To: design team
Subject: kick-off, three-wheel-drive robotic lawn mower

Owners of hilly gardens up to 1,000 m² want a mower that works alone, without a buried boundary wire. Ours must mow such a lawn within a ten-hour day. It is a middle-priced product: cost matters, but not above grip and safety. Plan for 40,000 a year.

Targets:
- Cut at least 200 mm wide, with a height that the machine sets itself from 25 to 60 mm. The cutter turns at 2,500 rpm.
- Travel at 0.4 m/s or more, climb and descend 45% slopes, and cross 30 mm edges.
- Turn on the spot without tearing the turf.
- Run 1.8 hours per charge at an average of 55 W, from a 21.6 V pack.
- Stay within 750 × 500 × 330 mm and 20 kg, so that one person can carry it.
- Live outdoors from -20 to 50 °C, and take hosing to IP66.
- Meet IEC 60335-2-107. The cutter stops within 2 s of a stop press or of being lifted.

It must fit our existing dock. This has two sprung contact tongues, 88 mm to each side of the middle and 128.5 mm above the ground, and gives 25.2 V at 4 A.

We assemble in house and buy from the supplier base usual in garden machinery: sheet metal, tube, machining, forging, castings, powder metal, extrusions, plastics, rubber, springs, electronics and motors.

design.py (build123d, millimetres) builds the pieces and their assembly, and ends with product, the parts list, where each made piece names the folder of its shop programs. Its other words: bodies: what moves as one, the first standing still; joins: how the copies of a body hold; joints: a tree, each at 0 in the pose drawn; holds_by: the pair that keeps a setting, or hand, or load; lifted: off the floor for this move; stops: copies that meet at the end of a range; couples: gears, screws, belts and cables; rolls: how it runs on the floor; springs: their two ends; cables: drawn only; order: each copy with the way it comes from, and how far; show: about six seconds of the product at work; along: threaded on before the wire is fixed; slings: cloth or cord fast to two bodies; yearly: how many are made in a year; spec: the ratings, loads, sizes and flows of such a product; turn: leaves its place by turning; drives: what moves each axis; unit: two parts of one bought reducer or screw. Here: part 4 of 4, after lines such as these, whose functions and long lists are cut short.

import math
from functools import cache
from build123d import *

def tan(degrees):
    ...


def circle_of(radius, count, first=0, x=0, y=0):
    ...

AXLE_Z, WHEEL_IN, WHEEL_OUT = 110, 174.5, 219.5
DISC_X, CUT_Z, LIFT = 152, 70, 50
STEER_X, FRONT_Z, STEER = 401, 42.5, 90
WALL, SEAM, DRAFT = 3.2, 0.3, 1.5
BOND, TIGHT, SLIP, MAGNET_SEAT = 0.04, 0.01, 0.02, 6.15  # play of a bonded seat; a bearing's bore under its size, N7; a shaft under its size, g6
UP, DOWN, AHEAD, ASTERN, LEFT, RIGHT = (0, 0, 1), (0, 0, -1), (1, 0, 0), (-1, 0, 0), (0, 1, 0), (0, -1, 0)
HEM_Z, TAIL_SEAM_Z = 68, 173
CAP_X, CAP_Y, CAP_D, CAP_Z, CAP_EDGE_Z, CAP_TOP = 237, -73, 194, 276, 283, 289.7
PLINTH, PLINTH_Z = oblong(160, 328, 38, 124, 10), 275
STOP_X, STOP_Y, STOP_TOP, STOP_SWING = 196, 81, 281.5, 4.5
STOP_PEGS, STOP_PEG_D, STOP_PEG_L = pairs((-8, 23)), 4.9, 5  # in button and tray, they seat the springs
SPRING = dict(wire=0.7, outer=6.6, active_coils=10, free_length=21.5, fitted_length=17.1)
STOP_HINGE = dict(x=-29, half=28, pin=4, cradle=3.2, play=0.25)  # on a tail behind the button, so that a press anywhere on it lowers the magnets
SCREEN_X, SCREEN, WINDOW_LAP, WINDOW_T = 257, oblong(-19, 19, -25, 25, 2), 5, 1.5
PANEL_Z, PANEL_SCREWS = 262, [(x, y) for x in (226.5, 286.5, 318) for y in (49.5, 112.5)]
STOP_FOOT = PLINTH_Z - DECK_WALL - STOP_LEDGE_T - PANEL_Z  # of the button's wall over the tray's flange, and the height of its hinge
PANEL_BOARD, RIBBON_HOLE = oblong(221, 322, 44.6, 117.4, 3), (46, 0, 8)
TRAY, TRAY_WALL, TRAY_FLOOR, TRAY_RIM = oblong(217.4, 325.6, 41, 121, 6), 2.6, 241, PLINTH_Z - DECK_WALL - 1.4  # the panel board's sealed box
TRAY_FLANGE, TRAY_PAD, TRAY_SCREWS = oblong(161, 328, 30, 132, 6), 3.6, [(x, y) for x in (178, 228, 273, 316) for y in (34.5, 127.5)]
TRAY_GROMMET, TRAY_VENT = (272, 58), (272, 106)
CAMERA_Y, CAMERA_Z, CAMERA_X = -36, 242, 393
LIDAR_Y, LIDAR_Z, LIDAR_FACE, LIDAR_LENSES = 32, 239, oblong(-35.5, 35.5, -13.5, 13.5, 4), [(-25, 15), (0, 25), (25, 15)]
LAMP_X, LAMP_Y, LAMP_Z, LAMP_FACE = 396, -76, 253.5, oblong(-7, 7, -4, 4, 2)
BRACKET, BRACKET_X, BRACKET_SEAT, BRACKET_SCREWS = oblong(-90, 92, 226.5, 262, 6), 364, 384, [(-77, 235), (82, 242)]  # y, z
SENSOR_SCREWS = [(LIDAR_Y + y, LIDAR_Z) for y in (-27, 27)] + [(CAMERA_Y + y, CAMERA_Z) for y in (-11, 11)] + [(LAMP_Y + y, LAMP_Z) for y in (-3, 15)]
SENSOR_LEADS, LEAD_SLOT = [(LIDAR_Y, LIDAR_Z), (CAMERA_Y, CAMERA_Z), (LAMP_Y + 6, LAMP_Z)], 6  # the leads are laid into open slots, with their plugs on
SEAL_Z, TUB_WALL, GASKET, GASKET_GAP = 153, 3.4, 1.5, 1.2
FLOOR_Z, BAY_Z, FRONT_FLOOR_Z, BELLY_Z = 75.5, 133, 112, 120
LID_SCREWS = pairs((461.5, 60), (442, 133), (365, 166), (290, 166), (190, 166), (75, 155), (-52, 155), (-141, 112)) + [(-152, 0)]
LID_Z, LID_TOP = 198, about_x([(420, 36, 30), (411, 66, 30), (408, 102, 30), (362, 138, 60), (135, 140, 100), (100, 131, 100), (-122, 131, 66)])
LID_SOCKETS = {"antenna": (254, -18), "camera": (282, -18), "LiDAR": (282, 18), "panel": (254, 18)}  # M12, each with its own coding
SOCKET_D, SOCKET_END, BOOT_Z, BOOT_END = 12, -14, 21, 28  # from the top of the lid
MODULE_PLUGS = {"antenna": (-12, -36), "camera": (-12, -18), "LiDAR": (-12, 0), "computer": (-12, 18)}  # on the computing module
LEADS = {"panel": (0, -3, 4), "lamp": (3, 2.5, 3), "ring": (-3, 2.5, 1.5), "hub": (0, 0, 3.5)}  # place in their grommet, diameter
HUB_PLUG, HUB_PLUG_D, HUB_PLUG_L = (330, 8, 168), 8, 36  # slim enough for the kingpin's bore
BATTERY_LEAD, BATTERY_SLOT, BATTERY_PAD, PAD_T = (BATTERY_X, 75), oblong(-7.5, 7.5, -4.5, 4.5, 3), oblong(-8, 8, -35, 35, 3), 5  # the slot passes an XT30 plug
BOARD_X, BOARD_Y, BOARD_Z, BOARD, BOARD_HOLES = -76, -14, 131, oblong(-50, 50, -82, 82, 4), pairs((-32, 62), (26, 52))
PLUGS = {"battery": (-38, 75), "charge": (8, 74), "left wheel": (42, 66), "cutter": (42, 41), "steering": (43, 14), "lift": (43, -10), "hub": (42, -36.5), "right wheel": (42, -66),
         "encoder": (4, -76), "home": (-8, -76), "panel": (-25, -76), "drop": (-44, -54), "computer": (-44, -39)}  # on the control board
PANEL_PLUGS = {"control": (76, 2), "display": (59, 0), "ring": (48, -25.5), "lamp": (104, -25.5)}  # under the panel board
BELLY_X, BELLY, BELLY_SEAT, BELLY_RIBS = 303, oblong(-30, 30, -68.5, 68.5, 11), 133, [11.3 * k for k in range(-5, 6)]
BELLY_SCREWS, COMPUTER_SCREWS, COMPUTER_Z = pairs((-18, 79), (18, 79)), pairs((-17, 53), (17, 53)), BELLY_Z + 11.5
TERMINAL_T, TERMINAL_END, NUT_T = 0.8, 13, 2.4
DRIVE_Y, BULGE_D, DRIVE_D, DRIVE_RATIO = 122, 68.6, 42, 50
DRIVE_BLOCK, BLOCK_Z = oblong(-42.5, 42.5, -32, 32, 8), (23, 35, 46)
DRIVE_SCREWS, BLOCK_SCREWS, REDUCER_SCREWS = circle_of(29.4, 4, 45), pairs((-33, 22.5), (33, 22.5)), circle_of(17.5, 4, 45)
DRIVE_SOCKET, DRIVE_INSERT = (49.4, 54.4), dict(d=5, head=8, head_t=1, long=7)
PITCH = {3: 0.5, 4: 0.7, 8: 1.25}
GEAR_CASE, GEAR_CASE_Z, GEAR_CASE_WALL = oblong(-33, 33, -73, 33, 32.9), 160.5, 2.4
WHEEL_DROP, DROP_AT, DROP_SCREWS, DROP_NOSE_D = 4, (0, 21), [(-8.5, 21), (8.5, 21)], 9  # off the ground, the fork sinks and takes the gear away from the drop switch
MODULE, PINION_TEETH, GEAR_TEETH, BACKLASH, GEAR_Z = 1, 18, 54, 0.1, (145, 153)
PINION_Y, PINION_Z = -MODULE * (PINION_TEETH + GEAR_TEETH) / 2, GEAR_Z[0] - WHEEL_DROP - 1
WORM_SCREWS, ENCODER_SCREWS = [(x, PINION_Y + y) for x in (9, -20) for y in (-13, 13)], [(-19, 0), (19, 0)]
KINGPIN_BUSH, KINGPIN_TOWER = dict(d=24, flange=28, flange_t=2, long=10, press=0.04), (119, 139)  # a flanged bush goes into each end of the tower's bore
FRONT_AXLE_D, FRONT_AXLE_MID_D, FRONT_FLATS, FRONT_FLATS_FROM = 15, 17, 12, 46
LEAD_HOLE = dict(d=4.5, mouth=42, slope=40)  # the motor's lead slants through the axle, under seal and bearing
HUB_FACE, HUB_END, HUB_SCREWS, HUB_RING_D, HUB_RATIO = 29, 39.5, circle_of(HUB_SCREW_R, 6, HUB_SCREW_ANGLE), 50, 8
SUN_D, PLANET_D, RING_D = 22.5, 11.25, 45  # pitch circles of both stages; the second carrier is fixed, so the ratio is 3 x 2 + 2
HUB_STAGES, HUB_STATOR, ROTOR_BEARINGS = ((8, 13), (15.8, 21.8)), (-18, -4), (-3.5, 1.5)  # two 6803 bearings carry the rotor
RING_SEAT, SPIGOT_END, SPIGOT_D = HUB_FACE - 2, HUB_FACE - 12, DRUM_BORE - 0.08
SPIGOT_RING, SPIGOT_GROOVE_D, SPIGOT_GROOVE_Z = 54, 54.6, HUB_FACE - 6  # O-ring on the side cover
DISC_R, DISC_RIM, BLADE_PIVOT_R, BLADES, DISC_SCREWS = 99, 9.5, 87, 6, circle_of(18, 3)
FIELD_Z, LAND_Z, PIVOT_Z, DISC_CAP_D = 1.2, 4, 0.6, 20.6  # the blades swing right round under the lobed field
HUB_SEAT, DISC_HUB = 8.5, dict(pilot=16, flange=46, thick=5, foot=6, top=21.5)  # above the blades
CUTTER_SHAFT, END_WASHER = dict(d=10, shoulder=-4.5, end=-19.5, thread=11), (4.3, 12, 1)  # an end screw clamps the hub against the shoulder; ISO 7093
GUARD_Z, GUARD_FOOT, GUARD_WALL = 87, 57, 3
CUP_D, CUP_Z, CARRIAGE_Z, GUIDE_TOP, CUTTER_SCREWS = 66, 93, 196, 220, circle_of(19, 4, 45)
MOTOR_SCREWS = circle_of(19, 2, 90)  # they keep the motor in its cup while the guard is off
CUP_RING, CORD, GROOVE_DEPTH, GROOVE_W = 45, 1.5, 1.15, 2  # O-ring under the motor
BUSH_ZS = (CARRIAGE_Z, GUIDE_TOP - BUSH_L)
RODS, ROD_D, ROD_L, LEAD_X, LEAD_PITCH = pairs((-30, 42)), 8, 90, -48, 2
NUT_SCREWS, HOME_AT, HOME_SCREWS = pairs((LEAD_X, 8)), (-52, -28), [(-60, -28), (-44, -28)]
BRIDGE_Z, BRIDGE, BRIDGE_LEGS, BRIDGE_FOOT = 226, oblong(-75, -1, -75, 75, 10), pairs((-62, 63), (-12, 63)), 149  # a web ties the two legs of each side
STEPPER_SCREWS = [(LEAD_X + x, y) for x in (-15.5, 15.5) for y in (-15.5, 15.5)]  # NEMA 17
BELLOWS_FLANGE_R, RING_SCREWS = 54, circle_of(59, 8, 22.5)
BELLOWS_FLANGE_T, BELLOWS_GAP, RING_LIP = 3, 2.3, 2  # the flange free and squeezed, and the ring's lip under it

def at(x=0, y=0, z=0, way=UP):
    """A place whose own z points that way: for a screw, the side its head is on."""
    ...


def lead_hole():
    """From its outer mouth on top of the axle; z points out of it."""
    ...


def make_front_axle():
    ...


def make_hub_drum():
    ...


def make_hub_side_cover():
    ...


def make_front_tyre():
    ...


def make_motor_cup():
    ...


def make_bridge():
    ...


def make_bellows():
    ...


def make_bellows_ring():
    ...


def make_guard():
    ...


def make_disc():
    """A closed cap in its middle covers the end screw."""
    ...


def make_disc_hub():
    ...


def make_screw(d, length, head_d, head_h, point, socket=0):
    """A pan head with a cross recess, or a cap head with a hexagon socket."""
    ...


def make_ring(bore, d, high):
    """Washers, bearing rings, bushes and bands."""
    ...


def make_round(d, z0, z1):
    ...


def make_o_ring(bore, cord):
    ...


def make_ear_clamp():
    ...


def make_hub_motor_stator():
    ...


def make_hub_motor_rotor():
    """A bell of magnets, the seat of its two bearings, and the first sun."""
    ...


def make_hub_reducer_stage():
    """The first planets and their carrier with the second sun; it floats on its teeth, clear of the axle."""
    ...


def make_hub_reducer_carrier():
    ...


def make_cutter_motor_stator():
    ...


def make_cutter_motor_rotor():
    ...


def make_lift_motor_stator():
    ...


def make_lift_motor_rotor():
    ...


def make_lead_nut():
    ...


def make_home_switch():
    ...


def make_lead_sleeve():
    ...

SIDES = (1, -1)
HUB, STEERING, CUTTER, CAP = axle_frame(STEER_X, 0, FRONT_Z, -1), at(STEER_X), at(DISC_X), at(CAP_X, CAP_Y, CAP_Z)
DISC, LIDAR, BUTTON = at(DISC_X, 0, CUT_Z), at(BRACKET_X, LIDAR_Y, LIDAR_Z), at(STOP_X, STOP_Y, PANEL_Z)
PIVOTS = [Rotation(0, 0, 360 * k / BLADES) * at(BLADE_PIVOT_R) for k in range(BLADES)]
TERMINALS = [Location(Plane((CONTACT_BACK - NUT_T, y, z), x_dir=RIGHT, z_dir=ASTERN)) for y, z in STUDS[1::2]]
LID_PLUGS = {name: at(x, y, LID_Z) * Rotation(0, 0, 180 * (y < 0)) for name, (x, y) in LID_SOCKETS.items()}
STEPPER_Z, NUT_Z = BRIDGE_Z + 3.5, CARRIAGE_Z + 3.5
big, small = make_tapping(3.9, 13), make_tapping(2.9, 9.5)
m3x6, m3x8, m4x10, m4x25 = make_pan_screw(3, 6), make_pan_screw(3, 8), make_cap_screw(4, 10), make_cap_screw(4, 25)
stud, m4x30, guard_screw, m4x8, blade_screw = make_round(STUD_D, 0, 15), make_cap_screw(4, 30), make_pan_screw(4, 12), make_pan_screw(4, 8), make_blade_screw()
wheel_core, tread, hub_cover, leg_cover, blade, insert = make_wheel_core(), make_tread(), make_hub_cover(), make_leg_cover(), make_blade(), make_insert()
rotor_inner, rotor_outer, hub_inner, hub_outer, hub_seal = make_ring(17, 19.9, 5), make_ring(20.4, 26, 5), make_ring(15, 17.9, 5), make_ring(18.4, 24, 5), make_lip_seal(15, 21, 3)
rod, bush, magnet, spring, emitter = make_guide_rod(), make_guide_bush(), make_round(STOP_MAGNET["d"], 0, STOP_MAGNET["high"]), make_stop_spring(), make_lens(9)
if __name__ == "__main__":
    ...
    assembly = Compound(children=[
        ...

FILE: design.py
        at(*HUB_PLUG, AHEAD) * at(z=-HUB_PLUG_L / 2) * make_ring(LEADS["hub"][2], HUB_PLUG_D, HUB_PLUG_L),  # Hub lead plug-1
        HUB * make_front_axle(),  # Front axle-1
        HUB * Location(lead_hole()) * make_lead_sleeve(),  # Lead sleeve-1
        HUB * make_hub_motor_stator(),  # Hub motor stator-1
        HUB * make_hub_motor_rotor(),  # Hub motor rotor-1
        *[HUB * at(z=z) * rotor_inner for z in ROTOR_BEARINGS],  # Rotor 2RS bearing inner
        *[HUB * at(z=z) * rotor_outer for z in ROTOR_BEARINGS],  # Rotor 2RS bearing outer
        HUB * make_hub_reducer_stage(),  # Hub reducer stage-1
        HUB * make_hub_reducer_carrier(),  # Hub reducer carrier-1
        HUB * at(z=HUB_STAGES[0][0]) * make_ring(RING_D, HUB_RING_D - BOND, RING_SEAT - HUB_STAGES[0][0]),  # Hub reducer ring-1
        *[HUB * at(z=way[2] * HUB_FACE, way=way) * hub_inner for way in (DOWN, UP)],  # Hub 2RS bearing inner
        *[HUB * at(z=way[2] * HUB_FACE, way=way) * hub_outer for way in (DOWN, UP)],  # Hub 2RS bearing outer
        *[HUB * at(z=way[2] * (HUB_FACE + 5.5), way=way) * hub_seal for way in (DOWN, UP)],  # Hub seal
        HUB * make_hub_drum(),  # Hub drum-1
        HUB * make_hub_side_cover(),  # Hub side cover-1
        HUB * at(z=SPIGOT_GROOVE_Z - GROOVE_W / 2) * make_o_ring(SPIGOT_RING, CORD),  # Hub O-ring-1
        *[HUB * at(x, y, HUB_FACE + 2.6) * m3x8 for x, y in HUB_SCREWS],  # Hub screw with thread lock
        HUB * make_front_tyre(),  # Front tyre-1
        CUTTER * make_motor_cup(),  # Motor cup-1
        *[CUTTER * at(x, y, z) * bush for z in BUSH_ZS for x, y in RODS],  # Guide bush
        *[CUTTER * at(x, y, BAY_Z + TUB_WALL) * rod for x, y in RODS],  # Guide rod
        CUTTER * make_bridge(),  # Bridge-1
        *[CUTTER * at(x, y, BRIDGE_FOOT + WALL) * big for x, y in BRIDGE_LEGS],  # Bridge screw
        CUTTER * at(LEAD_X, 0, STEPPER_Z) * make_lift_motor_stator(),  # Lift motor stator-1
        CUTTER * at(LEAD_X, 0, STEPPER_Z) * make_lift_motor_rotor(),  # Lift motor rotor-1
        CUTTER * at(LEAD_X, 0, STEPPER_Z) * make_round(8, -87, 15),  # Lead screw-1
        *[CUTTER * at(x, y, BRIDGE_Z, DOWN) * m3x8 for x, y in STEPPER_SCREWS],  # Lift motor screw with thread lock
        CUTTER * at(LEAD_X, 0, NUT_Z) * make_lead_nut(),  # Lead nut-1
        *[CUTTER * at(x, y, NUT_Z + 3.5) * small for x, y in NUT_SCREWS],  # Lead nut screw
        CUTTER * at(*HOME_AT, BRIDGE_Z) * make_home_switch(),  # Home switch-1
        *[CUTTER * at(x, y, BRIDGE_Z - 2.5, DOWN) * small for x, y in HOME_SCREWS],  # Home switch screw
        CUTTER * at(*HOME_AT, GUIDE_TOP - 6) * make_round(6, 0, 3),  # Home magnet-1
        CUTTER * make_bellows(),  # Bellows-1
        CUTTER * at(z=BAY_Z - BELLOWS_GAP - RING_LIP) * make_bellows_ring(),  # Bellows ring-1
        *[CUTTER * at(x, y, BAY_Z - WALL, DOWN) * small for x, y in RING_SCREWS],  # Ring screw
        CUTTER * at(z=CUP_Z + 2) * make_ear_clamp(),  # Bellows clamp-1
        CUTTER * at(z=CUP_Z + 3) * make_cutter_motor_stator(),  # Cutter motor stator-1
        CUTTER * at(z=CUP_Z + 3 - GROOVE_DEPTH / 2) * make_o_ring(CUP_RING, CORD),  # Cutter O-ring-1
        CUTTER * at(z=CUP_Z + 3) * make_cutter_motor_rotor(),  # Cutter motor rotor-1
        *[CUTTER * at(x, y, CUP_Z, DOWN) * m4x8 for x, y in MOTOR_SCREWS],  # Cutter motor screw with thread lock
        CUTTER * make_guard(),  # Guard-1
        *[CUTTER * at(x, y, CUP_Z - GUARD_WALL, DOWN) * guard_screw for x, y in CUTTER_SCREWS],  # Guard screw with thread lock
        DISC * make_disc_hub(),  # Disc hub-1
        DISC * at(z=DISC_HUB["foot"], way=DOWN) * make_ring(*END_WASHER),  # End washer-1
        DISC * at(z=DISC_HUB["foot"] - END_WASHER[2], way=DOWN) * make_screw(4, 10, 7.6, 2.2, 0.48, 2.5),  # End screw with thread lock-1
        DISC * make_disc(),  # Disc-1
        *[DISC * at(x, y, HUB_SEAT - 2.5, DOWN) * m4x8 for x, y in DISC_SCREWS],  # Disc screw with thread lock
        *[DISC * pivot * at(z=PIVOT_Z, way=DOWN) * insert for pivot in PIVOTS],  # Blade insert
        *[DISC * pivot * at(z=-0.58) * blade for pivot in PIVOTS],  # Blade
        *[DISC * pivot * at(z=PIVOT_Z, way=DOWN) * blade_screw for pivot in PIVOTS],  # Blade screw
    ])


# ================================================================ the product
def made(material, finish, **words):
    return {"material": material, "finish": finish, **words}


def bought(name, grams, finish="black plastic", **words):
    return {"bought": name, "grams": grams, "finish": finish, **words}


def tapped_holes(places, d, mouth, floor):
    return [{"male": False, "d": d, "pitch": PITCH[d], "from": [x, y, mouth], "to": [x, y, floor]} for x, y in places]


def back_holes(ys):
    return [{"male": False, "d": 3, "pitch": PITCH[3], "from": [0, y, 0], "to": [6, y, 0]} for y in ys]


def each(name, numbers):
    """Copies by their count, or by their numbers."""
    return [f"{name}-{k}" for k in (range(1, numbers + 1) if isinstance(numbers, int) else numbers)]


def of_side(name, k, count):
    return each(name, range(count * (k - 1) + 1, count * k + 1))


def put(copies, way=None, travel=30, **words):
    return {"put": [copies] if isinstance(copies, str) else copies, **({"from": list(way), "travel": travel} if way else {}), **words}


def group(name, *steps):
    return {"group": name, "steps": list(steps)}


def cable(d, *stretches, finish="black rubber"):
    """Stretches (body, points); the lead runs smoothly through them."""
    bodies, points = zip(*((body, Vector(p)) for body, run in stretches for p in run))
    steps = [(b - a) / (b - a).length ** 2 for a, b in zip(points, points[1:])]
    ways = [(a + b).normalized() for a, b in zip([steps[0], *steps], [*steps, steps[-1]])]
    return {"d": d, "finish": finish, "through": [[body, [round(v, 1) for v in p], [round(v, 2) for v in way]] for body, p, way in zip(bodies, points, ways)]}


def into(plug, rise=22):
    """The last points of a lead, down into its plug on the control board."""
    x, y = BOARD_X + PLUGS[plug][0], BOARD_Y + PLUGS[plug][1]
    return [(x, y, BOARD_Z + rise), (x, y, BOARD_Z + 2)]


def from_panel(plug, way, run=8):
    """Out of a side-entry socket under the panel board."""
    mouth = Vector(STOP_X + PANEL_PLUGS[plug][0], STOP_Y + PANEL_PLUGS[plug][1], PANEL_Z - 4.2)
    return [tuple(mouth + Vector(way) * step) for step in (2, run)]


def from_terminal(k):
    return [tuple((TERMINALS[k] * at(0, TERMINAL_END + run, 2)).position) for run in (0, 4)]


def through_tray(lead):
    """Down through the grommet in the tray's floor."""
    return [(TRAY_GROMMET[0] + LEADS[lead][0], TRAY_GROMMET[1] - LEADS[lead][1], TRAY_FLOOR + z) for z in (4.8, 4, -2.4, -3.2)]


def into_boot(lead):
    """Into its plug on the lid."""
    return [tuple((LID_PLUGS[lead] * at(0, BOOT_END + run, BOOT_Z)).position) for run in (4, 0)]


def under_lid(lead):
    return [(*LID_SOCKETS[lead], LID_Z + SOCKET_END - run) for run in (0, 2)]


def into_module(plug):
    return [(BELLY_X + MODULE_PLUGS[plug][0], MODULE_PLUGS[plug][1], COMPUTER_Z + z) for z in (16, 14)]


def in_fork(*places):
    return [(STEER_X, y, z) for y, z in places]


def in_plug(*xs):
    return [(HUB_PLUG[0] + x, *HUB_PLUG[1:]) for x in xs]


def hinge(name, on, place, axis, **words):
    return {"name": name, "type": "hinge", "on": on, "moves": name, "at": list(place), "axis": list(axis), **words}


GREY, DARK, BLACK, ORANGE = "#a9b6c8 plastic", "#3c3c3e plastic", "#242426 plastic", "#ff6a1a plastic"
CASTING = made("aluminium A380", "#2c2c2e paint")

MADE = {
    "Shell": made("ASA", GREY), "Tail panel": made("ASA", GREY), "Skirt": made("PP", DARK), "Nose bezel": made("ASA", DARK), "Tail insert": made("ASA", BLACK),
    "Deck": made("ASA", BLACK), "Grip": made("ASA", BLACK), "Sensor bezel": made("ASA", BLACK), "Sensor bracket": made("aluminium A380", "aluminium"),
    "Cap": made("ASA", "#cfd2d6 plastic"), "Light ring": made("PC", "clear"), "Cap lens": made("PC", "#1b1e24 plastic"), "Display window": made("PC", "clear"),
    "Stop button": made("ASA", "#e5322d plastic"), "Stop spring": made("stainless steel 304", "stainless steel"), "Keypad": made("silicone", "#55585c plastic"),
    "Panel tray": made("ASA", BLACK), "Lead cover": made("stainless steel 304", "stainless steel"), "Wheel driver": made("sintered stainless steel", "stainless steel"),
    "Tub": made("PP-GF30", DARK), "Lid": made("PP-GF30", DARK), "Lid seal": made("silicone", "white plastic"), "Battery cover": made("PP-GF30", DARK),
    **{name: made("rubber EPDM", "black rubber") for name in ("Contact gasket", "Bellows")},
    "Block gasket": made("rubber NBR", "black rubber"), **{name: made("foam", "dark grey plastic") for name in ("Battery pad", "Battery gasket", "Tray gasket", "Belly gasket", "Steering gasket")},
    "Belly panel": CASTING, "Charging contact": made("phosphor bronze", "nickel"), "Control board": made("FR4", "green plastic"), "Panel board": made("FR4", "green plastic"),
    "Drive housing": CASTING, "Bearing cap": CASTING, "Axle": made("stainless steel 303", "stainless steel"),
    "Wheel core": made("PA6-GF30", BLACK), "Tread": made("rubber EPDM", ORANGE), "Hub cover": made("ASA", "#303032 plastic"),
    "Steering plate": CASTING, "Gear case": made("PBT-GF30", "grey plastic"), "Pinion": made("sintered steel", "steel"), "Steering gear": made("sintered steel", "steel"),
    "Kingpin": made("stainless steel 303", "stainless steel"), "Fork": CASTING, "Leg cover": made("PA6-GF30", DARK), "Front axle": made("stainless steel 303", "blackened steel"),
    "Hub drum": CASTING, "Hub side cover": CASTING, "Front tyre": made("rubber EPDM", ORANGE),
    "Motor cup": made("PBT-GF30", BLACK), "Bridge": made("PBT-GF30", "grey plastic"), "Guide bush": made("phosphor bronze", "bronze"),
    "Guide rod": made("stainless steel 304", "stainless steel"), "Bellows ring": made("PA6-GF30", BLACK),
    "Guard": made("PP-GF30", BLACK), "Disc hub": made("sintered stainless steel", "stainless steel"), "Disc": made("PA6-GF30", DARK), "Blade": made("stainless steel 420", "stainless steel"),
}
SCREWS = {
    "TAPPING 3.9x13": ["Lid", "Cover", "Body", "Skirt", "Nose", "Tail", "Insert", "Deck", "Grip", "Bezel", "Bracket", "Plate", "Floor", "Bridge", "Belly"],
    "TAPPING 2.9x9.5": ["Board", "Cap", "Antenna", "Panel", "Tray", "Encoder", "Drop switch", "Lead nut", "Home switch", "Ring"],
    "ISO7045 M3x8": ["Sensor"], "ISO4762 M4x30": ["Axle"],
}
LOCKED_SCREWS = {  # bought with a locking patch on the thread
    "ISO7045 M3x6": ["Leg", "Lead cover", "Computer"], "ISO7045 M3x8": ["Reducer", "Steering motor", "Hub", "Lift motor"], "ISO7045 M4x8": ["Disc", "Cutter motor"], "ISO7045 M4x12": ["Guard"],
    "ISO4762 M4x10": ["Block", "Case"], "ISO4762 M4x25": ["Drive"], "ISO7380 M4x10": ["End"],
}
WHEEL_MOTOR = "42 mm brushless motor 24 V 40 W with Hall encoder and 50:1 planetary reducer, IP65"
HUB_MOTOR = "frameless brushless hub motor 24 V 25 W with Hall encoder and two-stage 8:1 planetary reducer"
CUTTER_MOTOR = "52 mm brushless motor 24 V 100 W peak, 2500 rpm, with Hall encoder, ball bearings and shaft seal"
STEERING_MOTOR = "DC motor 24 V 12 W with 50:1 worm gearbox, 45 rpm, 1.2 N m, and suppression capacitors"
LIFT_MOTOR, LEAD_SCREW = "NEMA 17 stepper motor 1 A 0.2 N m, hollow shaft", "lead screw Tr8x2 with flanged acetal nut"
LAMP_UNIT = "LED fill lamp 5 V 1 W, IP67"
LIDAR_UNIT, CAMERA_UNIT, ENCODER = "solid-state LiDAR module 5 V 3 W, 70 m, IP67", "140 degree colour camera module 5 V 1 W, IP67", "hollow-shaft magnetic absolute encoder 5 V, 14 mm bore"
BOUGHT = {
    **{f"{name} {kind}": {"bought": size, "material": "bolt steel 23MnB4", "finish": "#34353a zinc flake paint"}
       for kind, sizes in (("screw", SCREWS), ("screw with thread lock", LOCKED_SCREWS)) for size, names in sizes.items() for name in names},
    "Wheel washer": bought("large washer ISO 7093 M8, 8.4x24x2", 6, "zinc steel", material="mild steel S235"), "Ring terminal": bought("crimp ring terminal M3, 1.5 mm2", 0.8, "tin", material="copper"),
    "Hub O-ring": {"bought": f"ORING {SPIGOT_RING}x{CORD}"}, "Lead sleeve": bought("single-lead sealing sleeve 4.5 mm", 0.2, "black rubber", material="silicone"),
    "Contact stud": {"bought": "STUD M3x15", "finish": "nickel"}, "Terminal nut": {"bought": "ISO4032 M3"}, "Contact nut": {"bought": "ISO10511 M3"}, "Wheel nut": {"bought": "ISO7040 M8"},
    "Axle nut": {"bought": "ISO10511 M4", "finish": "#34353a zinc flake paint"}, "Socket nut": {"bought": "ISO4035 M12x1"},
    "End washer": bought("large washer ISO 7093 M4, 4.3x12x1", 0.8, "stainless steel", material="stainless steel 304"),
    "Drive insert": bought("headed heat-set insert M4x7, head 8x1", 0.7, "brass", material="brass C360", threads=tapped_holes([(0, 0)], 4, 0, -DRIVE_INSERT["long"])),
    "Kingpin bush": bought("flanged oil-filled sintered bronze bush 20x24x10, flange 28x2", 12, "bronze", material="sintered bronze"),
    "Lid socket": bought("coded M12 panel socket with O-ring and lead, IP67", 14, "nickel", threads=[{"male": True, "d": SOCKET_D, "pitch": 1, "from": [0, 0, z0], "to": [0, 0, z1]} for z0, z1 in ((0, SOCKET_END), (12, 3))]),
    "Lid plug": bought("coded M12 angled plug, moulded on its lead, IP67", 16, threads=[{"male": False, "d": SOCKET_D, "pitch": 1, "from": [0, 0, 4], "to": [0, 0, 13]}]),
    "Hub lead plug": bought("keyed in-line plug and socket, 8 poles, 3 A, 8 mm across", 4),
    "Blade insert": {"bought": "INSERT M4x6"}, "Stop magnet": {"bought": "MAGNET 8x5"}, "Home magnet": {"bought": "MAGNET 6x3"}, "Drive O-ring": {"bought": "ORING 43x2"}, "Cutter O-ring": {"bought": f"ORING {CUP_RING}x{CORD}"},
    **{f"{name} 2RS bearing {ring}": {"bought": f"BEARING {size}"} for name, size in (("Axle", 6001), ("Rotor", 6803), ("Hub", 6802)) for ring in ("inner", "outer")},
    "Axle seal": bought("lip seal 12x22x5 NBR", 3, "black rubber", material="rubber NBR"), "Kingpin seal": bought("lip seal 24x32x4 NBR", 3, "black rubber", material="rubber NBR"),
    **{name: bought("bonded sealing washer M4, 4.1x7x1", 0.2, "zinc steel", material="steel DC01") for name in ("Sealing washer", "Floor sealing washer")},
    "Hub seal": bought("lip seal 15x21x3 NBR", 1, "black rubber", material="rubber NBR"), "Circlip": bought("circlip DIN 471 20x1.2", 1.3, "steel", material="spring steel"),
    "Blade screw": bought("stainless shoulder screw M4x6, shoulder 6x1.2, with thread lock", 1.6, "stainless steel", material="stainless steel 304",
                          threads=[{"male": True, "d": 4, "pitch": PITCH[4], "from": [0, 0, 0], "to": [0, 0, -6]}]),
    "Wheel motor stator": bought(WHEEL_MOTOR, 340, "steel"), "Wheel motor rotor": bought(WHEEL_MOTOR, 130, "steel"), "Wheel reducer carrier": bought(WHEEL_MOTOR, 190, "steel"),
    "Wheel reducer ring": bought(WHEEL_MOTOR, 260, "steel", threads=tapped_holes(REDUCER_SCREWS, 3, BLOCK_Z[0], BLOCK_Z[0] - 7)),
    "Hub motor stator": bought(HUB_MOTOR, 100, "copper"), "Hub motor rotor": bought(HUB_MOTOR, 105, "steel"),
    "Hub reducer stage": bought(HUB_MOTOR, 40, "steel"), "Hub reducer carrier": bought(HUB_MOTOR, 55, "steel"), "Hub reducer ring": bought(HUB_MOTOR, 55, "steel"),
    "Cutter motor stator": bought(CUTTER_MOTOR, 480, "aluminium", threads=tapped_holes(CUTTER_SCREWS + MOTOR_SCREWS, 4, 0, 8)),
    "Cutter motor rotor": bought(CUTTER_MOTOR, 220, "steel", threads=tapped_holes([(0, 0)], 4, CUTTER_SHAFT["end"], CUTTER_SHAFT["end"] + CUTTER_SHAFT["thread"])),
    "Steering motor": bought(STEERING_MOTOR, 320, "zinc steel", threads=tapped_holes([(x, y - PINION_Y) for x, y in WORM_SCREWS], 3, 0, 6)), "Steering motor output": bought(STEERING_MOTOR, 40, "steel"),
    "Steering encoder": bought(ENCODER, 8), "Steering encoder hub": bought(ENCODER, 7, "steel"),
    "Lift motor stator": bought(LIFT_MOTOR, 160, threads=tapped_holes([(x - LEAD_X, y) for x, y in STEPPER_SCREWS], 3, 0, 5.5)), "Lift motor rotor": bought(LIFT_MOTOR, 40, "steel"),
    "Lead screw": bought(LEAD_SCREW, 33, "stainless steel"), "Lead nut": bought(LEAD_SCREW, 3, "white plastic"),
    "Home switch": bought("Hall home switch 5 V", 3), "Drop switch": bought("two-channel Hall proximity switch for steel 5 V, 3.3 V outputs high within 2.5 mm", 6),
    "Bellows clamp": bought("stepless ear clamp 69 mm, stainless", 7, "stainless steel", material="stainless steel 304", flexible=True),
    "Battery": bought("lithium-ion battery pack 21.6 V 5.1 Ah 110 Wh with protection board, fuse and thermistor", 800),
    "Computing module": bought("vision computing module 12 to 26 V 8 W with Wi-Fi, Bluetooth, cellular and RTK radios and heat spreader", 150, "aluminium"),
    "Thermal pad": bought("thermal pad 36x86x1", 8, "grey plastic", material="silicone"),
    "LiDAR": bought(LIDAR_UNIT, 170, "#343436 paint", threads=back_holes(y - LIDAR_Y for y, _ in SENSOR_SCREWS[:2])),
    "LiDAR lens": bought(LIDAR_UNIT, 2, "#1c4f7c plastic", material="glass"), "LiDAR emitter lens": bought(LIDAR_UNIT, 0.5, "#1c4f7c plastic", material="glass"),
    "Camera": bought(CAMERA_UNIT, 35, "#4a4a4c paint", threads=back_holes(y - CAMERA_Y for y, _ in SENSOR_SCREWS[2:4])), "Camera lens": bought(CAMERA_UNIT, 0.5, "#101418 plastic", material="glass"),
    "Fill lamp": bought(LAMP_UNIT, 8, "#55585c paint", threads=back_holes(y - LAMP_Y for y, _ in SENSOR_SCREWS[4:])),
    "Fill lamp lens": bought(LAMP_UNIT, 0.2, "#2a2d33 plastic", material="PC"), "LED ring": bought("status LED ring 5 V 1 W, potted", 6, "#39d98a plastic"),
    "Satellite antenna": bought("active dual-band GNSS patch antenna, IP67", 90, "#c9b79a plastic"), "Display": bought("2.4 inch LCD module 3.3 V, SPI", 20, "#101418 plastic"),
    **{name: bought(kind, 2, "black rubber", material="rubber EPDM") for name, kind in (
        ("Tray grommet", "slit sealing grommet 18 mm for three leads"), ("Kingpin grommet", "slit single-lead sealing plug 9 mm"),
        ("Pressure vent", "push-in pressure vent 12 mm with PTFE membrane"), ("Sound vent", "push-in acoustic vent 12 mm with PTFE membrane"))},
}
OUT = {k: (0, side, 0) for k, side in enumerate(SIDES, 1)}
IN = {k: (0, -side, 0) for k, side in enumerate(SIDES, 1)}
WHEEL_NAMES = {1: "left wheel", 2: "right wheel"}


def bearing(name, k):
    return [f"{name} 2RS bearing inner-{k}", f"{name} 2RS bearing outer-{k}"]


def drive_steps(k):
    """Housing and motor go into the tub from its side, lead first, and are screwed on from outside; then the cap with the axle shuts the block."""
    unit = [f"Wheel {name}-{k}" for name in ("motor stator", "motor rotor", "reducer ring", "reducer carrier")]
    return [
        group(f"axle {k}", put(f"Axle-{k}"), put(bearing("Axle", 2 * k - 1), IN[k], 40), put(bearing("Axle", 2 * k), OUT[k], 50)),
        group(f"cap {k}", put(f"Bearing cap-{k}"), put(f"Axle seal-{k}", IN[k], 35), put(f"@axle {k}", IN[k], 70)),
        group(f"drive {k}", put(f"Drive housing-{k}"), put(unit, IN[k], 35), put(of_side("Reducer screw with thread lock", k, 4), OUT[k]), put(f"Drive O-ring-{k}", IN[k], 105)),
        put(of_side("Drive insert", k, 4), OUT[k], 50), put(f"@drive {k}", OUT[k], 170), put(of_side("Sealing washer", k, 4), OUT[k]), put(of_side("Drive screw with thread lock", k, 4), OUT[k], 45),
        put(f"Block gasket-{k}", OUT[k]), put(f"@cap {k}", OUT[k], 40), put(of_side("Block screw with thread lock", k, 4), OUT[k])]


def wheel_steps(k):
    return [group(f"wheel {k}", put(f"Wheel core-{k}"), put(f"Tread-{k}", in_place="poured"), put(f"Wheel driver-{k}", IN[k], 40)), put(f"@wheel {k}", OUT[k], 55),
            put(f"Wheel washer-{k}", OUT[k]), put(f"Wheel nut-{k}", OUT[k]), put(f"Hub cover-{k}", OUT[k])]


ORDER = [
    put("Tub-1"), *drive_steps(1), *drive_steps(2),
    *(group(f"contact {k}", put(f"Charging contact-{k}"), put(of_side("Contact stud", k, 2), AHEAD)) for k in OUT), put(each("Contact gasket", 2), AHEAD), put("@contact 1", AHEAD), put("@contact 2", AHEAD),
    put(each("Terminal nut", 2), ASTERN, 11), put(each("Ring terminal", 2), ASTERN, 9), put(each("Contact nut", 4), ASTERN, 11),
    put("Belly gasket-1", UP), put("Belly panel-1", UP, 50), put(each("Belly screw", 4), UP), put("Thermal pad-1", UP), put("Computing module-1", UP), put(each("Computer screw with thread lock", 4), UP),
    group("fork", put("Fork-1"), put("Kingpin-1", UP)),
    group("steering", put("Steering plate-1"), put("Kingpin bush-1", DOWN, 35), put("Kingpin bush-2", UP), put("Kingpin seal-1", DOWN), put("@fork", DOWN, 80),
          put("Steering gear-1", UP, 35), put("Circlip-1", UP), put("Steering gasket-1", UP, 70)),
    put("@steering", DOWN, 75), put(each("Plate screw", 6), DOWN),
    group("gear case", put("Gear case-1"), put(["Steering motor-1", "Steering motor output-1"], UP), put(each("Steering motor screw with thread lock", 4), DOWN, 60), put("Pinion-1", DOWN, 50)),
    put("@gear case", UP, 70), put(each("Case screw with thread lock", 3), UP, 70), put(["Steering encoder-1", "Steering encoder hub-1"], UP), put(each("Encoder screw", 2), UP),
    put("Drop switch-1", UP), put(each("Drop switch screw", 2), UP),
    # the hub's lead is pushed through the axle and soldered to the stator; it lies in the axle's groove while bearing, seal and drum go over it
    group("rotor", put("Hub motor rotor-1"), put(bearing("Rotor", 2), LEFT), put(bearing("Rotor", 1), LEFT)),
    group("hub core", put("Front axle-1"), put("Lead sleeve-1", (0, 1, round(tan(LEAD_HOLE["slope"]), 4))),
          put("Hub motor stator-1", RIGHT, 90), put("@rotor", RIGHT, 90), put([f"Hub reducer {name}-1" for name in ("stage", "carrier", "ring")], RIGHT, 60)),
    group("side cover", put("Hub side cover-1"), put("Hub seal-2", LEFT), put(bearing("Hub", 2), LEFT), put("Hub O-ring-1", LEFT)),
    group("front wheel", put("Hub drum-1"), put("Front tyre-1", LEFT, 75), put("Hub seal-1", RIGHT, 75), put(bearing("Hub", 1), RIGHT, 75), put("@hub core", RIGHT, 100), put("@side cover", RIGHT, 50), put(each("Hub screw with thread lock", 6), RIGHT)),
    # the lead's slim plug goes through the leg's window and up the kingpin, and the lead cover shuts the lead in, before the wheel is lifted into the fork; the leg covers follow
    put("Lead cover-1", DOWN, 65), put(each("Lead cover screw with thread lock", 2), DOWN), put("@front wheel", DOWN, 60), put(each("Axle screw", 2), AHEAD, 35), put(each("Axle nut", 2), ASTERN, 12),
    put("Leg cover-1", LEFT), put("Leg cover-2", RIGHT), put("Leg screw with thread lock-1", LEFT), put("Leg screw with thread lock-2", RIGHT), put("Kingpin grommet-1", UP), put("Hub lead plug-1", UP),
    group("cup", put("Motor cup-1"), put(each("Guide bush", 2), DOWN), put(each("Guide bush", (3, 4)), UP), put("Home magnet-1", UP), put("Lead nut-1", UP), put(each("Lead nut screw", 2), UP),
          put("Cutter O-ring-1", UP, 130), put(["Cutter motor stator-1", "Cutter motor rotor-1"], UP, 150), put(each("Cutter motor screw with thread lock", 2), DOWN)),
    put(each("Guide rod", 2), UP), put("@cup", UP, 160),
    group("bridge", put("Bridge-1"), put(["Lift motor stator-1", "Lift motor rotor-1"], UP), put(each("Lift motor screw with thread lock", 4), DOWN), put("Lead screw-1", DOWN),
          put("Home switch-1", DOWN), put(each("Home switch screw", 2), DOWN)),
    put("@bridge", UP, 95), put(each("Bridge screw", 4), UP, 100),
    put("Bellows-1", DOWN, 70), put("Bellows clamp-1", DOWN), put("Bellows ring-1", DOWN, 65), put(each("Ring screw", len(RING_SCREWS)), DOWN),
    put("Control board-1", UP), put(each("Board screw", 4), UP), put("Lid seal-1", UP),
    group("lid", put("Lid-1"), put(each("Lid socket", 4), UP), put(each("Socket nut", 4), DOWN), put("Pressure vent-1", UP)),  # the sockets' leads are plugged in before the lid goes down
    put("@lid", UP, 115), put(each("Lid screw", len(LID_SCREWS)), UP), put(each("Floor sealing washer", 2), DOWN, 60), put(each("Floor screw", 2), DOWN, 70), put(each("Lid plug", 4), UP),
    group("sensors", put("Sensor bracket-1"), put(["LiDAR-1", "LiDAR lens-1", *each("LiDAR emitter lens", 2)], AHEAD), put(["Camera-1", "Camera lens-1"], AHEAD), put(["Fill lamp-1", "Fill lamp lens-1"], AHEAD),
          put(each("Sensor screw", len(SENSOR_SCREWS)), ASTERN)),
    group("sensor bar", put("Sensor bezel-1"), put("@sensors", ASTERN, 60), put(each("Bracket screw", 2), ASTERN, 40)),
    group("cap", put("Cap-1"), put("Light ring-1", UP), put("Cap lens-1", UP)),
    group("button", put("Stop button-1"), put(each("Stop magnet", 2), DOWN), put(each("Stop spring", 2), DOWN, 35)),
    group("tray", put("Panel tray-1"), put("Tray gasket-1", UP), put("Tray grommet-1", DOWN), put("Sound vent-1", DOWN)),
    group("deck", put("Deck-1"), put("Display window-1", UP), put("Display-1", DOWN), put("Keypad-1", DOWN), put("Panel board-1", DOWN), put(each("Panel screw", 6), DOWN),
          put("@button", DOWN, 40), put("@tray", DOWN, 40), put(each("Tray screw", len(TRAY_SCREWS)), DOWN),  # ribbon and leads are plugged in under the board before the tray goes on
          put("Satellite antenna-1", UP), put(each("Antenna screw", 3), UP), put("LED ring-1", UP), put("@cap", UP), put(each("Cap screw", 3), DOWN),
          put("@sensor bar", DOWN, 60), put(each("Bezel screw", 2), DOWN), put("Grip-1", DOWN, 60), put(each("Grip screw", 2), DOWN)),
    group("body", put("Shell-1"), put("@deck", UP, 80), put(each("Deck screw", 6), DOWN, 45)),
    put("@body", UP, 140), put(each("Body screw", 4), DOWN, 85),
    group("skirt", put("Skirt-1"), put("Nose bezel-1", AHEAD, 40), put(each("Nose screw", 2), ASTERN)), put("@skirt", DOWN, 200), put(each("Skirt screw", 6), DOWN, 70),
    group("battery", put("Battery cover-1"), put("Battery gasket-1", UP), put("Battery-1", UP), put("Battery pad-1", UP)), put("@battery", DOWN, 60), put(each("Cover screw", 6), DOWN),
    group("tail", put("Tail panel-1"), put("Tail insert-1", ASTERN, 50), put(each("Insert screw", 4), AHEAD)), put("@tail", DOWN, 140), put(each("Tail screw", 2), DOWN),
    put("Guard-1", DOWN, 50), put(each("Guard screw with thread lock", 4), DOWN), put("Disc hub-1", DOWN), put("End washer-1", DOWN), put("End screw with thread lock-1", DOWN),
    group("disc", put("Disc-1"), put(each("Blade insert", BLADES), DOWN), put(each("Blade", BLADES), DOWN), put(each("Blade screw", BLADES), DOWN)), put("@disc", DOWN), put(each("Disc screw with thread lock", 3), DOWN),
    *wheel_steps(1), *wheel_steps(2),
]

# Supply rails
#   pack, 21.6 V (25.2 V full), 15 A fuse, main switch: the battery lead to the control board. The first key or the dock turns the switch on, and the controller holds it or lets it go;
#   off, the pack feeds nothing. The dock charges the pack ahead of the switch at 25.2 V, 4 A, through the two contact leads, a 6.3 A fuse and a diode.
#   pack voltage through a 2 A fuse: the computing module, which feeds LiDAR, camera and antenna with 5 V.
#   5 V, 3 A, from the step-down converter: Hall sensors, encoder and switches; through a resettable fuse each, the hub's lead and the panel board (display, sounder, lamp, LED ring).
#   3.3 V, 0.3 A, from a linear regulator: controller, inertial unit, watchdog and stop latch.
#   The leads to the deck end in sealed plugs on the lid and lie there in loops, so that the body can be lifted to unplug them; the pack's lead has a bow, so that the pack comes out to be unplugged.
# Loads
#   left and right wheel motor, 2 A, 4 A peak; hub motor, 1.2 A, 2.7 A peak; cutter motor, 4.6 A peak: a DRV8316 (8 A) each, which limits the current to that peak and reports it;
#   phases and Hall sensors in one lead; the windings brake.
#   steering motor, 0.6 A: one DRV8871. Lift stepper, 1 A: two DRV8871. Steering encoder, home switch and drop switch: inputs of the controller, a lead each.
#   stop button: two Hall sensors and comparators on the panel board; their two lines in the panel lead, or the watchdog, trip a latch that only the first key clears.
#   The latch cuts the inputs of all seven bridges at once: the brushless ones short their windings. Three transistors carry the cutter's braking current, 28 A peak, and the disc stops within 1 s.
#   drop switch: when the front wheel hangs, its two lines brake the disc and the hub without the controller.
#   A lifted tail is read from the inertial unit and the idle wheels' currents; a bump from the rise of those currents, the inertial unit, LiDAR and camera.
CABLES = [
    cable(5, ("chassis", [(*BATTERY_LEAD, HEM_Z + 21), (*BATTERY_LEAD, 145), (-74, 82, 168), (-72, 102, 176), (-91, 114, 177), (-111, 97, 178), (-114, 74, 172), *into("battery")]), finish="red plastic"),
    cable(4.5, ("chassis", [(-6, 27, AXLE_Z + 12), (-6, 25, AXLE_Z + 12), (-6, 9, 138), (-8, 16, 158), (-16, 38, 168), *into("left wheel")])),
    cable(4.5, ("chassis", [(-6, -27, AXLE_Z + 12), (-6, -25, AXLE_Z + 12), (-6, -9, 138), (-6, -22, 156), (-18, -62, 168), *into("right wheel")])),
    cable(4.5, ("lift", [(168, -8, CUP_Z + 67), (168, -8, 205)]), ("chassis", [(168, 24, 234), (168, 58, 206), (162, 74, 174), (125, 86, 158), (70, 84, 162), (15, 52, 177), (-18, 29, 173), *into("cutter")])),
    cable(3, ("chassis", [(125, -6, 240), (130, -6, 240), (150, -16, 235), (162, -40, 226), (164, -64, 200), (158, -78, 174), (125, -84, 164), (60, -76, 163), (5, -40, 168), (-22, -26, 167), *into("lift")])),
    cable(2, ("chassis", [(102, -33.5, 222.5), (101, -38, 222.5), (90, -47, 220), (75, -50, 208), (70, -56, 182), (48, -82, 170), (0, -100, 170), (-70, -96, 168), *into("home")])),
    cable(3, ("chassis", [(305, -46, 173), (303, -46, 173), (290, -58, 171), (286, -74, 165), (265, -84, 156), (210, -90, 156), (100, -90, 156), (55, -72, 156), (15, -18, 160), (-20, -2, 166), *into("steering")])),
    cable(2.5, ("chassis", [(391, 10, 164), (387, 14, 164), (362, 44, 158), (290, 62, 152), (232, 50, 150), (212, 0, 150), (210, -60, 152), (150, -97, 161), (0, -106, 162), (-58, -98, 164), *into("encoder")])),
    cable(3, ("chassis", [(401, 25.5, 168), (401, 29, 168), (384, 52, 164), (290, 68, 152), (228, 55, 150), (207, 0, 150), (205, -60, 156), (150, -101, 165), (0, -111, 166), (-80, -106, 168), (-113, -80, 168), *into("drop")])),
    cable(3.5, ("steering", in_fork(*((y, FRONT_Z + FRONT_AXLE_D / 2 + (y - LEAD_HOLE["mouth"]) * tan(LEAD_HOLE["slope"])) for y in (18.2, 27, 34)), (39.5, 47.3), (46, 48.5), (51.5, 51.8), (55, 61), (53.8, 68.6), (50.5, 73.6),
                                    (46, 77), (41.8, 83.5), (37.4, 90.4), (29, 93.3), (20, 93.2), (10, 93), (2.6, 95), (-1.8, 101), (-2.2, 108), (0, 135), (0, 162), (0, 174), (0, 176))),
          ("chassis", [(387, 2, 189), (368, 6, 178), *in_plug(24, 18, 0)])),
    cable(3.5, ("chassis", [*in_plug(0, -18, -24), (280, 9, 156), (245, 0, 150), (222, -62, 150), (170, -95, 152), (70, -96, 153), (10, -78, 172), (-20, -56, 171), *into("hub")])),
    cable(2.5, ("chassis", [*from_terminal(0), (426, 97, 157), (385, 100, 154), (300, 106, 153), (100, 104, 153), (-20, 92, 165), (-58, 68, 167), *into("charge")]), finish="red plastic"),
    cable(2.5, ("chassis", [*from_terminal(1), (426, -97, 157), (385, -102, 154), (300, -112, 153), (130, -113, 153), (90, -108, 156), (42, -80, 176), (36, 40, 170), (-20, 84, 162), (-54, 66, 164), *into("charge", 20)])),
    cable(5, ("chassis", [*into_module("computer")[::-1], (290, 31, 166), (266, 68, 168), (215, 84, 170), (150, 96, 168), (70, 96, 171), (-20, 62, 180), (-90, -20, 178), (-113, -45, 170), *into("computer")])),
    cable(4, ("chassis", [*under_lid("panel"), (250, 29, 169), (240, 48, 169), (228, 72, 175), (200, 102, 176), (60, 106, 177), (-50, 50, 172), (-84, -60, 172), (-99, -80, 168), *into("panel")])),
    cable(4, ("chassis", [*under_lid("LiDAR"), (274, 26, 168), (256, 40, 162), (234, 36, 162), (228, 16, 163), (246, 2, 164), (275, 0, 163), *into_module("LiDAR")])),
    cable(3, ("chassis", [*under_lid("camera"), (276, -25, 170), (258, -42, 162), (236, -44, 162), (228, -26, 163), (246, -16, 163), (279, -18, 160), *into_module("camera")])),
    cable(2, ("chassis", [*under_lid("antenna"), (251, -27, 172), (240, -52, 170), (250, -70, 168), (272, -58, 164), (287, -40, 157), *into_module("antenna")])),
    cable(4, ("chassis", [*from_panel("control", RIGHT, 9.8), *through_tray("panel"), (277, 66, 224), (296, 86, 213), (296, 112, 205), (268, 118, 204), (254, 90, 210), (254, 66, 218), *into_boot("panel")])),
    cable(4, ("chassis", [(BRACKET_X, LIDAR_Y, LIDAR_Z), (352, LIDAR_Y, LIDAR_Z), (330, 34, 232), (322, 48, 214), (340, 76, 205), (334, 106, 203), (306, 104, 202), (288, 78, 207), (282, 60, 217), *into_boot("LiDAR")])),
    cable(3, ("chassis", [(BRACKET_X, CAMERA_Y, CAMERA_Z), (350, CAMERA_Y, CAMERA_Z), (328, -38, 233), (322, -50, 214), (340, -78, 204), (332, -106, 203), (304, -106, 203), (286, -80, 210), (282, -60, 218), *into_boot("camera")])),
    cable(2, ("chassis", [(CAP_X, CAP_Y + 33, CAP_Z + 4), (CAP_X, CAP_Y + 38, CAP_Z + 4), (CAP_X, CAP_Y + 45, CAP_Z - 3), (244, -30, 256), (264, -42, 240), (268, -58, 220), (274, -90, 204), (258, -112, 202), (244, -92, 205), (252, -64, 217),
                          *into_boot("antenna")])),
    cable(1.5, ("chassis", [(CAP_X + 2, CAP_Y + 52.5, CAP_Z + 1), (CAP_X + 2, CAP_Y + 49, CAP_Z - 1), (CAP_X + 3, CAP_Y + 49, 266), (252, 4, 248), (262, 36, 233), (268, 50, 231), *through_tray("ring")[::-1], *from_panel("ring", AHEAD, 12.8)[::-1]])),
    cable(3, ("chassis", [(BRACKET_X, *SENSOR_LEADS[2]), (352, *SENSOR_LEADS[2]), (332, -36, 252), (312, 10, 244), (297, 34, 231), (282, 50, 227), *through_tray("lamp")[::-1], *from_panel("lamp", ASTERN, 12.8)[::-1]])),
    cable(0.5, ("chassis", [(SCREEN_X - 13, STOP_Y, PLINTH_Z - 6.5), (STOP_X + RIBBON_HOLE[0], STOP_Y, PANEL_Z + 1), (STOP_X + RIBBON_HOLE[0] + 1.5, STOP_Y, PANEL_Z - 2), (STOP_X + PANEL_PLUGS["display"][0] - 2, STOP_Y, PANEL_Z - 2.6)]), finish="copper"),
]

product = {
    "name": "Three-wheel-drive robotic lawn mower",
    "yearly": 40000,
    "pieces": {**{name: {"folder": name.lower().replace(" ", "_"), **words} for name, words in MADE.items()}, **BOUGHT},
    "bodies": {
        "chassis": ["Tub-1"],
        **{name: [f"{piece}-{k}" for piece in ("Axle", "Wheel reducer carrier", "Wheel driver", "Wheel core", "Tread", "Hub cover", "Wheel washer", "Wheel nut")] + of_side("Axle 2RS bearing inner", k, 2) for k, name in WHEEL_NAMES.items()},
        **{f"{name} rotor": [f"Wheel motor rotor-{k}"] for k, name in WHEEL_NAMES.items()},
        "steering": ["Fork-1", "Lead cover-1", "Kingpin-1", "Kingpin grommet-1", "Steering gear-1", "Circlip-1", "Steering encoder hub-1", "Front axle-1", "Lead sleeve-1", "Hub motor stator-1", "Hub reducer carrier-1",
                     *(copy for name in ("Rotor 2RS bearing inner", "Hub 2RS bearing inner", "Leg cover", "Leg screw with thread lock", "Lead cover screw with thread lock", "Axle screw", "Axle nut") for copy in each(name, 2))],
        "steering pinion": ["Pinion-1", "Steering motor output-1"],
        "front wheel": ["Hub drum-1", "Hub side cover-1", "Front tyre-1", "Hub reducer ring-1", "Hub O-ring-1", *each("Hub 2RS bearing outer", 2), *each("Hub seal", 2), *each("Hub screw with thread lock", 6)],
        "front wheel rotor": ["Hub motor rotor-1", *each("Rotor 2RS bearing outer", 2)],
        "front wheel stage": ["Hub reducer stage-1"],
        "lift": ["Motor cup-1", "Lead nut-1", "Home magnet-1", "Cutter motor stator-1", "Cutter O-ring-1", "Guard-1", "Bellows-1", "Bellows clamp-1", *each("Guide bush", 4), *each("Lead nut screw", 2), 
                 *each("Guard screw with thread lock", 4), *each("Cutter motor screw with thread lock", 2)],
        "lift screw": ["Lift motor rotor-1", "Lead screw-1"],
        "disc": ["Cutter motor rotor-1", "Disc hub-1", "End washer-1", "End screw with thread lock-1", "Disc-1", *each("Disc screw with thread lock", 3), *each("Blade insert", BLADES), *each("Blade screw", BLADES)],
        **{f"blade {k}": [f"Blade-{k}"] for k in range(1, BLADES + 1)},
        "stop button": ["Stop button-1", *each("Stop magnet", 2)],
    },

    "joins": [
        # of each bearing the ring that turns against the load is pressed, and the other slides to its place
        *([f"Axle 2RS bearing inner-{n}", f"Axle-{k}", "press"] for k in OUT for n in (2 * k - 1, 2 * k)),
        *([f"{a}-{k}", seat, "press"] for a in ("Hub 2RS bearing outer", "Hub seal") for k, seat in ((1, "Hub drum-1"), (2, "Hub side cover-1"))),
        *([f"{a}-{k}", f"{b}-1", how] for k in (1, 2) for a, b, how in (("Kingpin bush", "Steering plate", "press"), ("Rotor 2RS bearing outer", "Hub motor rotor", "press"), ("Rotor 2RS bearing inner", "Front axle", "glue"))),
        *([f"{a}-{k}", f"{b}-{k}", how] for k in OUT for a, b, how in (("Axle seal", "Bearing cap", "press"), ("Wheel driver", "Wheel core", "press"), ("Tread", "Wheel core", "overmould"), ("Hub cover", "Wheel core", "snap"))),
        *([copy, f"Charging contact-{k}", "press"] for k in OUT for copy in of_side("Contact stud", k, 2)),
        *([f"{a}-1", f"{b}-1", "press"] for a, b in (("Kingpin", "Fork"), ("Kingpin seal", "Steering plate"), ("Kingpin grommet", "Kingpin"), ("Lead sleeve", "Front axle"),
                                                     ("Tray grommet", "Panel tray"), ("Sound vent", "Panel tray"), ("Pressure vent", "Lid"))),
        # retaining compound, and epoxy for the magnets; the stop button's have their north poles down
        *([f"{a}-1", f"{b}-1", "glue"] for a, b in (("Steering encoder hub", "Kingpin"), ("Pinion", "Steering motor output"), ("Hub motor stator", "Front axle"), ("Hub reducer carrier", "Front axle"),
                                                    ("Hub reducer ring", "Hub side cover"), ("Lead screw", "Lift motor rotor"), ("Home magnet", "Motor cup"))),
        *([copy, "Stop button-1", "glue"] for copy in each("Stop magnet", 2)),
        *([copy, seat, "press"] for name, count, seat in (("Blade insert", BLADES, "Disc-1"), ("Drive insert", 8, "Tub-1"), ("Guide bush", 4, "Motor cup-1")) for copy in each(name, count)),
        *([f"{a}-1", f"{b}-1", "glue"] for a, b in (("Light ring", "Cap"), ("Cap lens", "Light ring"), ("Display window", "Deck"), ("Display", "Deck"), ("Fill lamp lens", "Fill lamp"), ("LED ring", "Deck"))),
        # self-adhesive pads and gaskets
        *([f"{a}-1", f"{b}-1", "glue"] for a, b in (("Battery pad", "Battery"), ("Thermal pad", "Belly panel"), ("Steering gasket", "Steering plate"), ("Tray gasket", "Panel tray"))),
        ["Front tyre-1", "Hub drum-1", "glue"],  # stretched on over a rubber adhesive
        ["Bellows clamp-1", "Bellows-1", "clamp"], ["Bellows-1", "Motor cup-1", "clamp"],
        ["Circlip-1", "Kingpin-1", "snap"],
    ],
    "joints": [
        *(hinge(name + part, "chassis", (0, OUT[k][1] * y, AXLE_Z), LEFT) for k, name in WHEEL_NAMES.items() for part, y in (("", DRIVE_Y + 48), (" rotor", DRIVE_Y - 60))),
        {"name": "steering", "type": "turn-slide", "on": "chassis", "moves": "steering", "at": [STEER_X, 0, sum(KINGPIN_TOWER) / 2], "axis": list(UP),
         "range": {"turn": [-STEER, STEER], "slide": [-WHEEL_DROP, 0]}, "holds_by": "load", "lifted": True},
        hinge("steering pinion", "chassis", (STEER_X, PINION_Y, GEAR_CASE_Z + 5), UP),
        *(hinge("front wheel" + part, "steering", (STEER_X, y, FRONT_Z), LEFT) for part, y in (("", 0), (" rotor", 0), (" stage", -HUB_STAGES[1][0]))),
        {"name": "lift", "type": "slide", "on": "chassis", "moves": "lift", "at": [DISC_X + RODS[0][0], 0, CARRIAGE_Z], "axis": list(UP), "range": [-LIFT, 0]},
        hinge("lift screw", "chassis", (DISC_X + LEAD_X, 0, STEPPER_Z + 10), UP),
        hinge("disc", "lift", (DISC_X, 0, CUP_Z + 30), UP),
        *(hinge(f"blade {k}", "disc", (x, y, CUT_Z), UP, slack=True) for k, (x, y) in enumerate(circle_of(BLADE_PIVOT_R, BLADES, 0, DISC_X), 1)),
        hinge("stop button", "chassis", (STOP_X + STOP_HINGE["x"], STOP_Y, PANEL_Z + STOP_FOOT), LEFT, range=[0, STOP_SWING]),
    ],
    "stops": [
        {"joint": "lift", "at": 0, "between": ["Motor cup-1", "Bridge-1"]}, {"joint": "lift", "at": -LIFT, "between": ["Motor cup-1", "Tub-1"]},
        {"joint": "stop button", "at": 0, "between": ["Stop button-1", "Deck-1"]}, {"joint": "stop button", "at": STOP_SWING, "between": ["Stop button-1", "Panel tray-1"]},
        {"joint": "steering.slide", "at": 0, "between": ["Kingpin-1", "Kingpin bush-1"]}, {"joint": "steering.slide", "at": -WHEEL_DROP, "between": ["Steering gear-1", "Kingpin bush-2"]},
    ],
    "couples": [
        *({"follows": f"{name} rotor", "drive": name, "ratio": DRIVE_RATIO, "between": [f"Wheel motor rotor-{k}", f"Wheel reducer carrier-{k}"], "unit": True} for k, name in WHEEL_NAMES.items()),
        {"follows": "front wheel stage", "drive": "front wheel", "ratio": -RING_D / SUN_D, "between": ["Hub reducer stage-1", "Hub reducer ring-1"], "unit": True},
        {"follows": "front wheel rotor", "drive": "front wheel stage", "ratio": HUB_RATIO * SUN_D / RING_D, "between": ["Hub motor rotor-1", "Hub reducer stage-1"], "unit": True},
        {"follows": "steering pinion", "drive": "steering.turn", "ratio": -GEAR_TEETH / PINION_TEETH, "between": ["Pinion-1", "Steering gear-1"]},
        {"follows": "lift screw", "drive": "lift", "ratio": -360 / LEAD_PITCH, "between": ["Lead screw-1", "Lead nut-1"], "unit": True},
    ],
    "drives": [
        *({"joint": name, "by": [f"Wheel motor stator-{k}", f"Wheel motor rotor-{k}"], "rated": 5.5, "peak": 11, "speed": 260} for k, name in WHEEL_NAMES.items()),
        {"joint": "front wheel", "by": ["Hub motor stator-1", "Hub motor rotor-1"], "rated": 1, "peak": 2.2, "speed": 690},
        {"joint": "steering.turn", "by": ["Steering motor-1", "Steering motor output-1"], "rated": 2.5, "peak": 3.4, "speed": 90},
        {"joint": "lift", "by": ["Lift motor stator-1", "Lift motor rotor-1"], "rated": 120, "peak": 180, "speed": 5},
        {"joint": "disc", "by": ["Cutter motor stator-1", "Cutter motor rotor-1"], "rated": 0.2, "peak": 0.38, "speed": 15000},
    ],
    "rolls": {"along": list(AHEAD), "wheels": [["left wheel", "Tread-1"], ["right wheel", "Tread-2"], ["front wheel", "Front tyre-1"]]},
    "springs": [{"copy": f"Stop spring-{k}", "from": ["chassis", [STOP_X + x, STOP_Y + y, PANEL_Z]], "to": ["stop button", [STOP_X + x, STOP_Y + y, PANEL_Z + SPRING["fitted_length"]]]} for k, (x, y) in enumerate(STOP_PEGS, 1)],
    "slings": [["Bellows-1", "chassis", "lift"]],
    "cables": CABLES,
    "order": ORDER,
    "show": [
        {"move": {"lift": -30, "disc": 720}, "seconds": 1.2},
        {"move": {"roll": 500, "disc": 3600}, "seconds": 2, "steady": True},
        {"move": {"steering.turn": 90, "disc": 4320}, "seconds": 0.8},
        {"move": {"steering.turn": -45, "disc": 5040}, "seconds": 0.8},
        {"move": {"steering.turn": 0, "lift": 0, "disc": 5760}, "seconds": 0.8},
        {"move": {"stop button": STOP_SWING}, "seconds": 0.3}, {"move": {"stop button": 0}, "seconds": 0.3},
    ],
    "spec": {"size": [655.5, 445, 289.7], "grams": 17100, "volts": 21.6, "watts": 55, "run_hours": 1.8, "ip": 66, "use": "outdoor", "celsius": [-20, 50], "rpm": 2500},
}
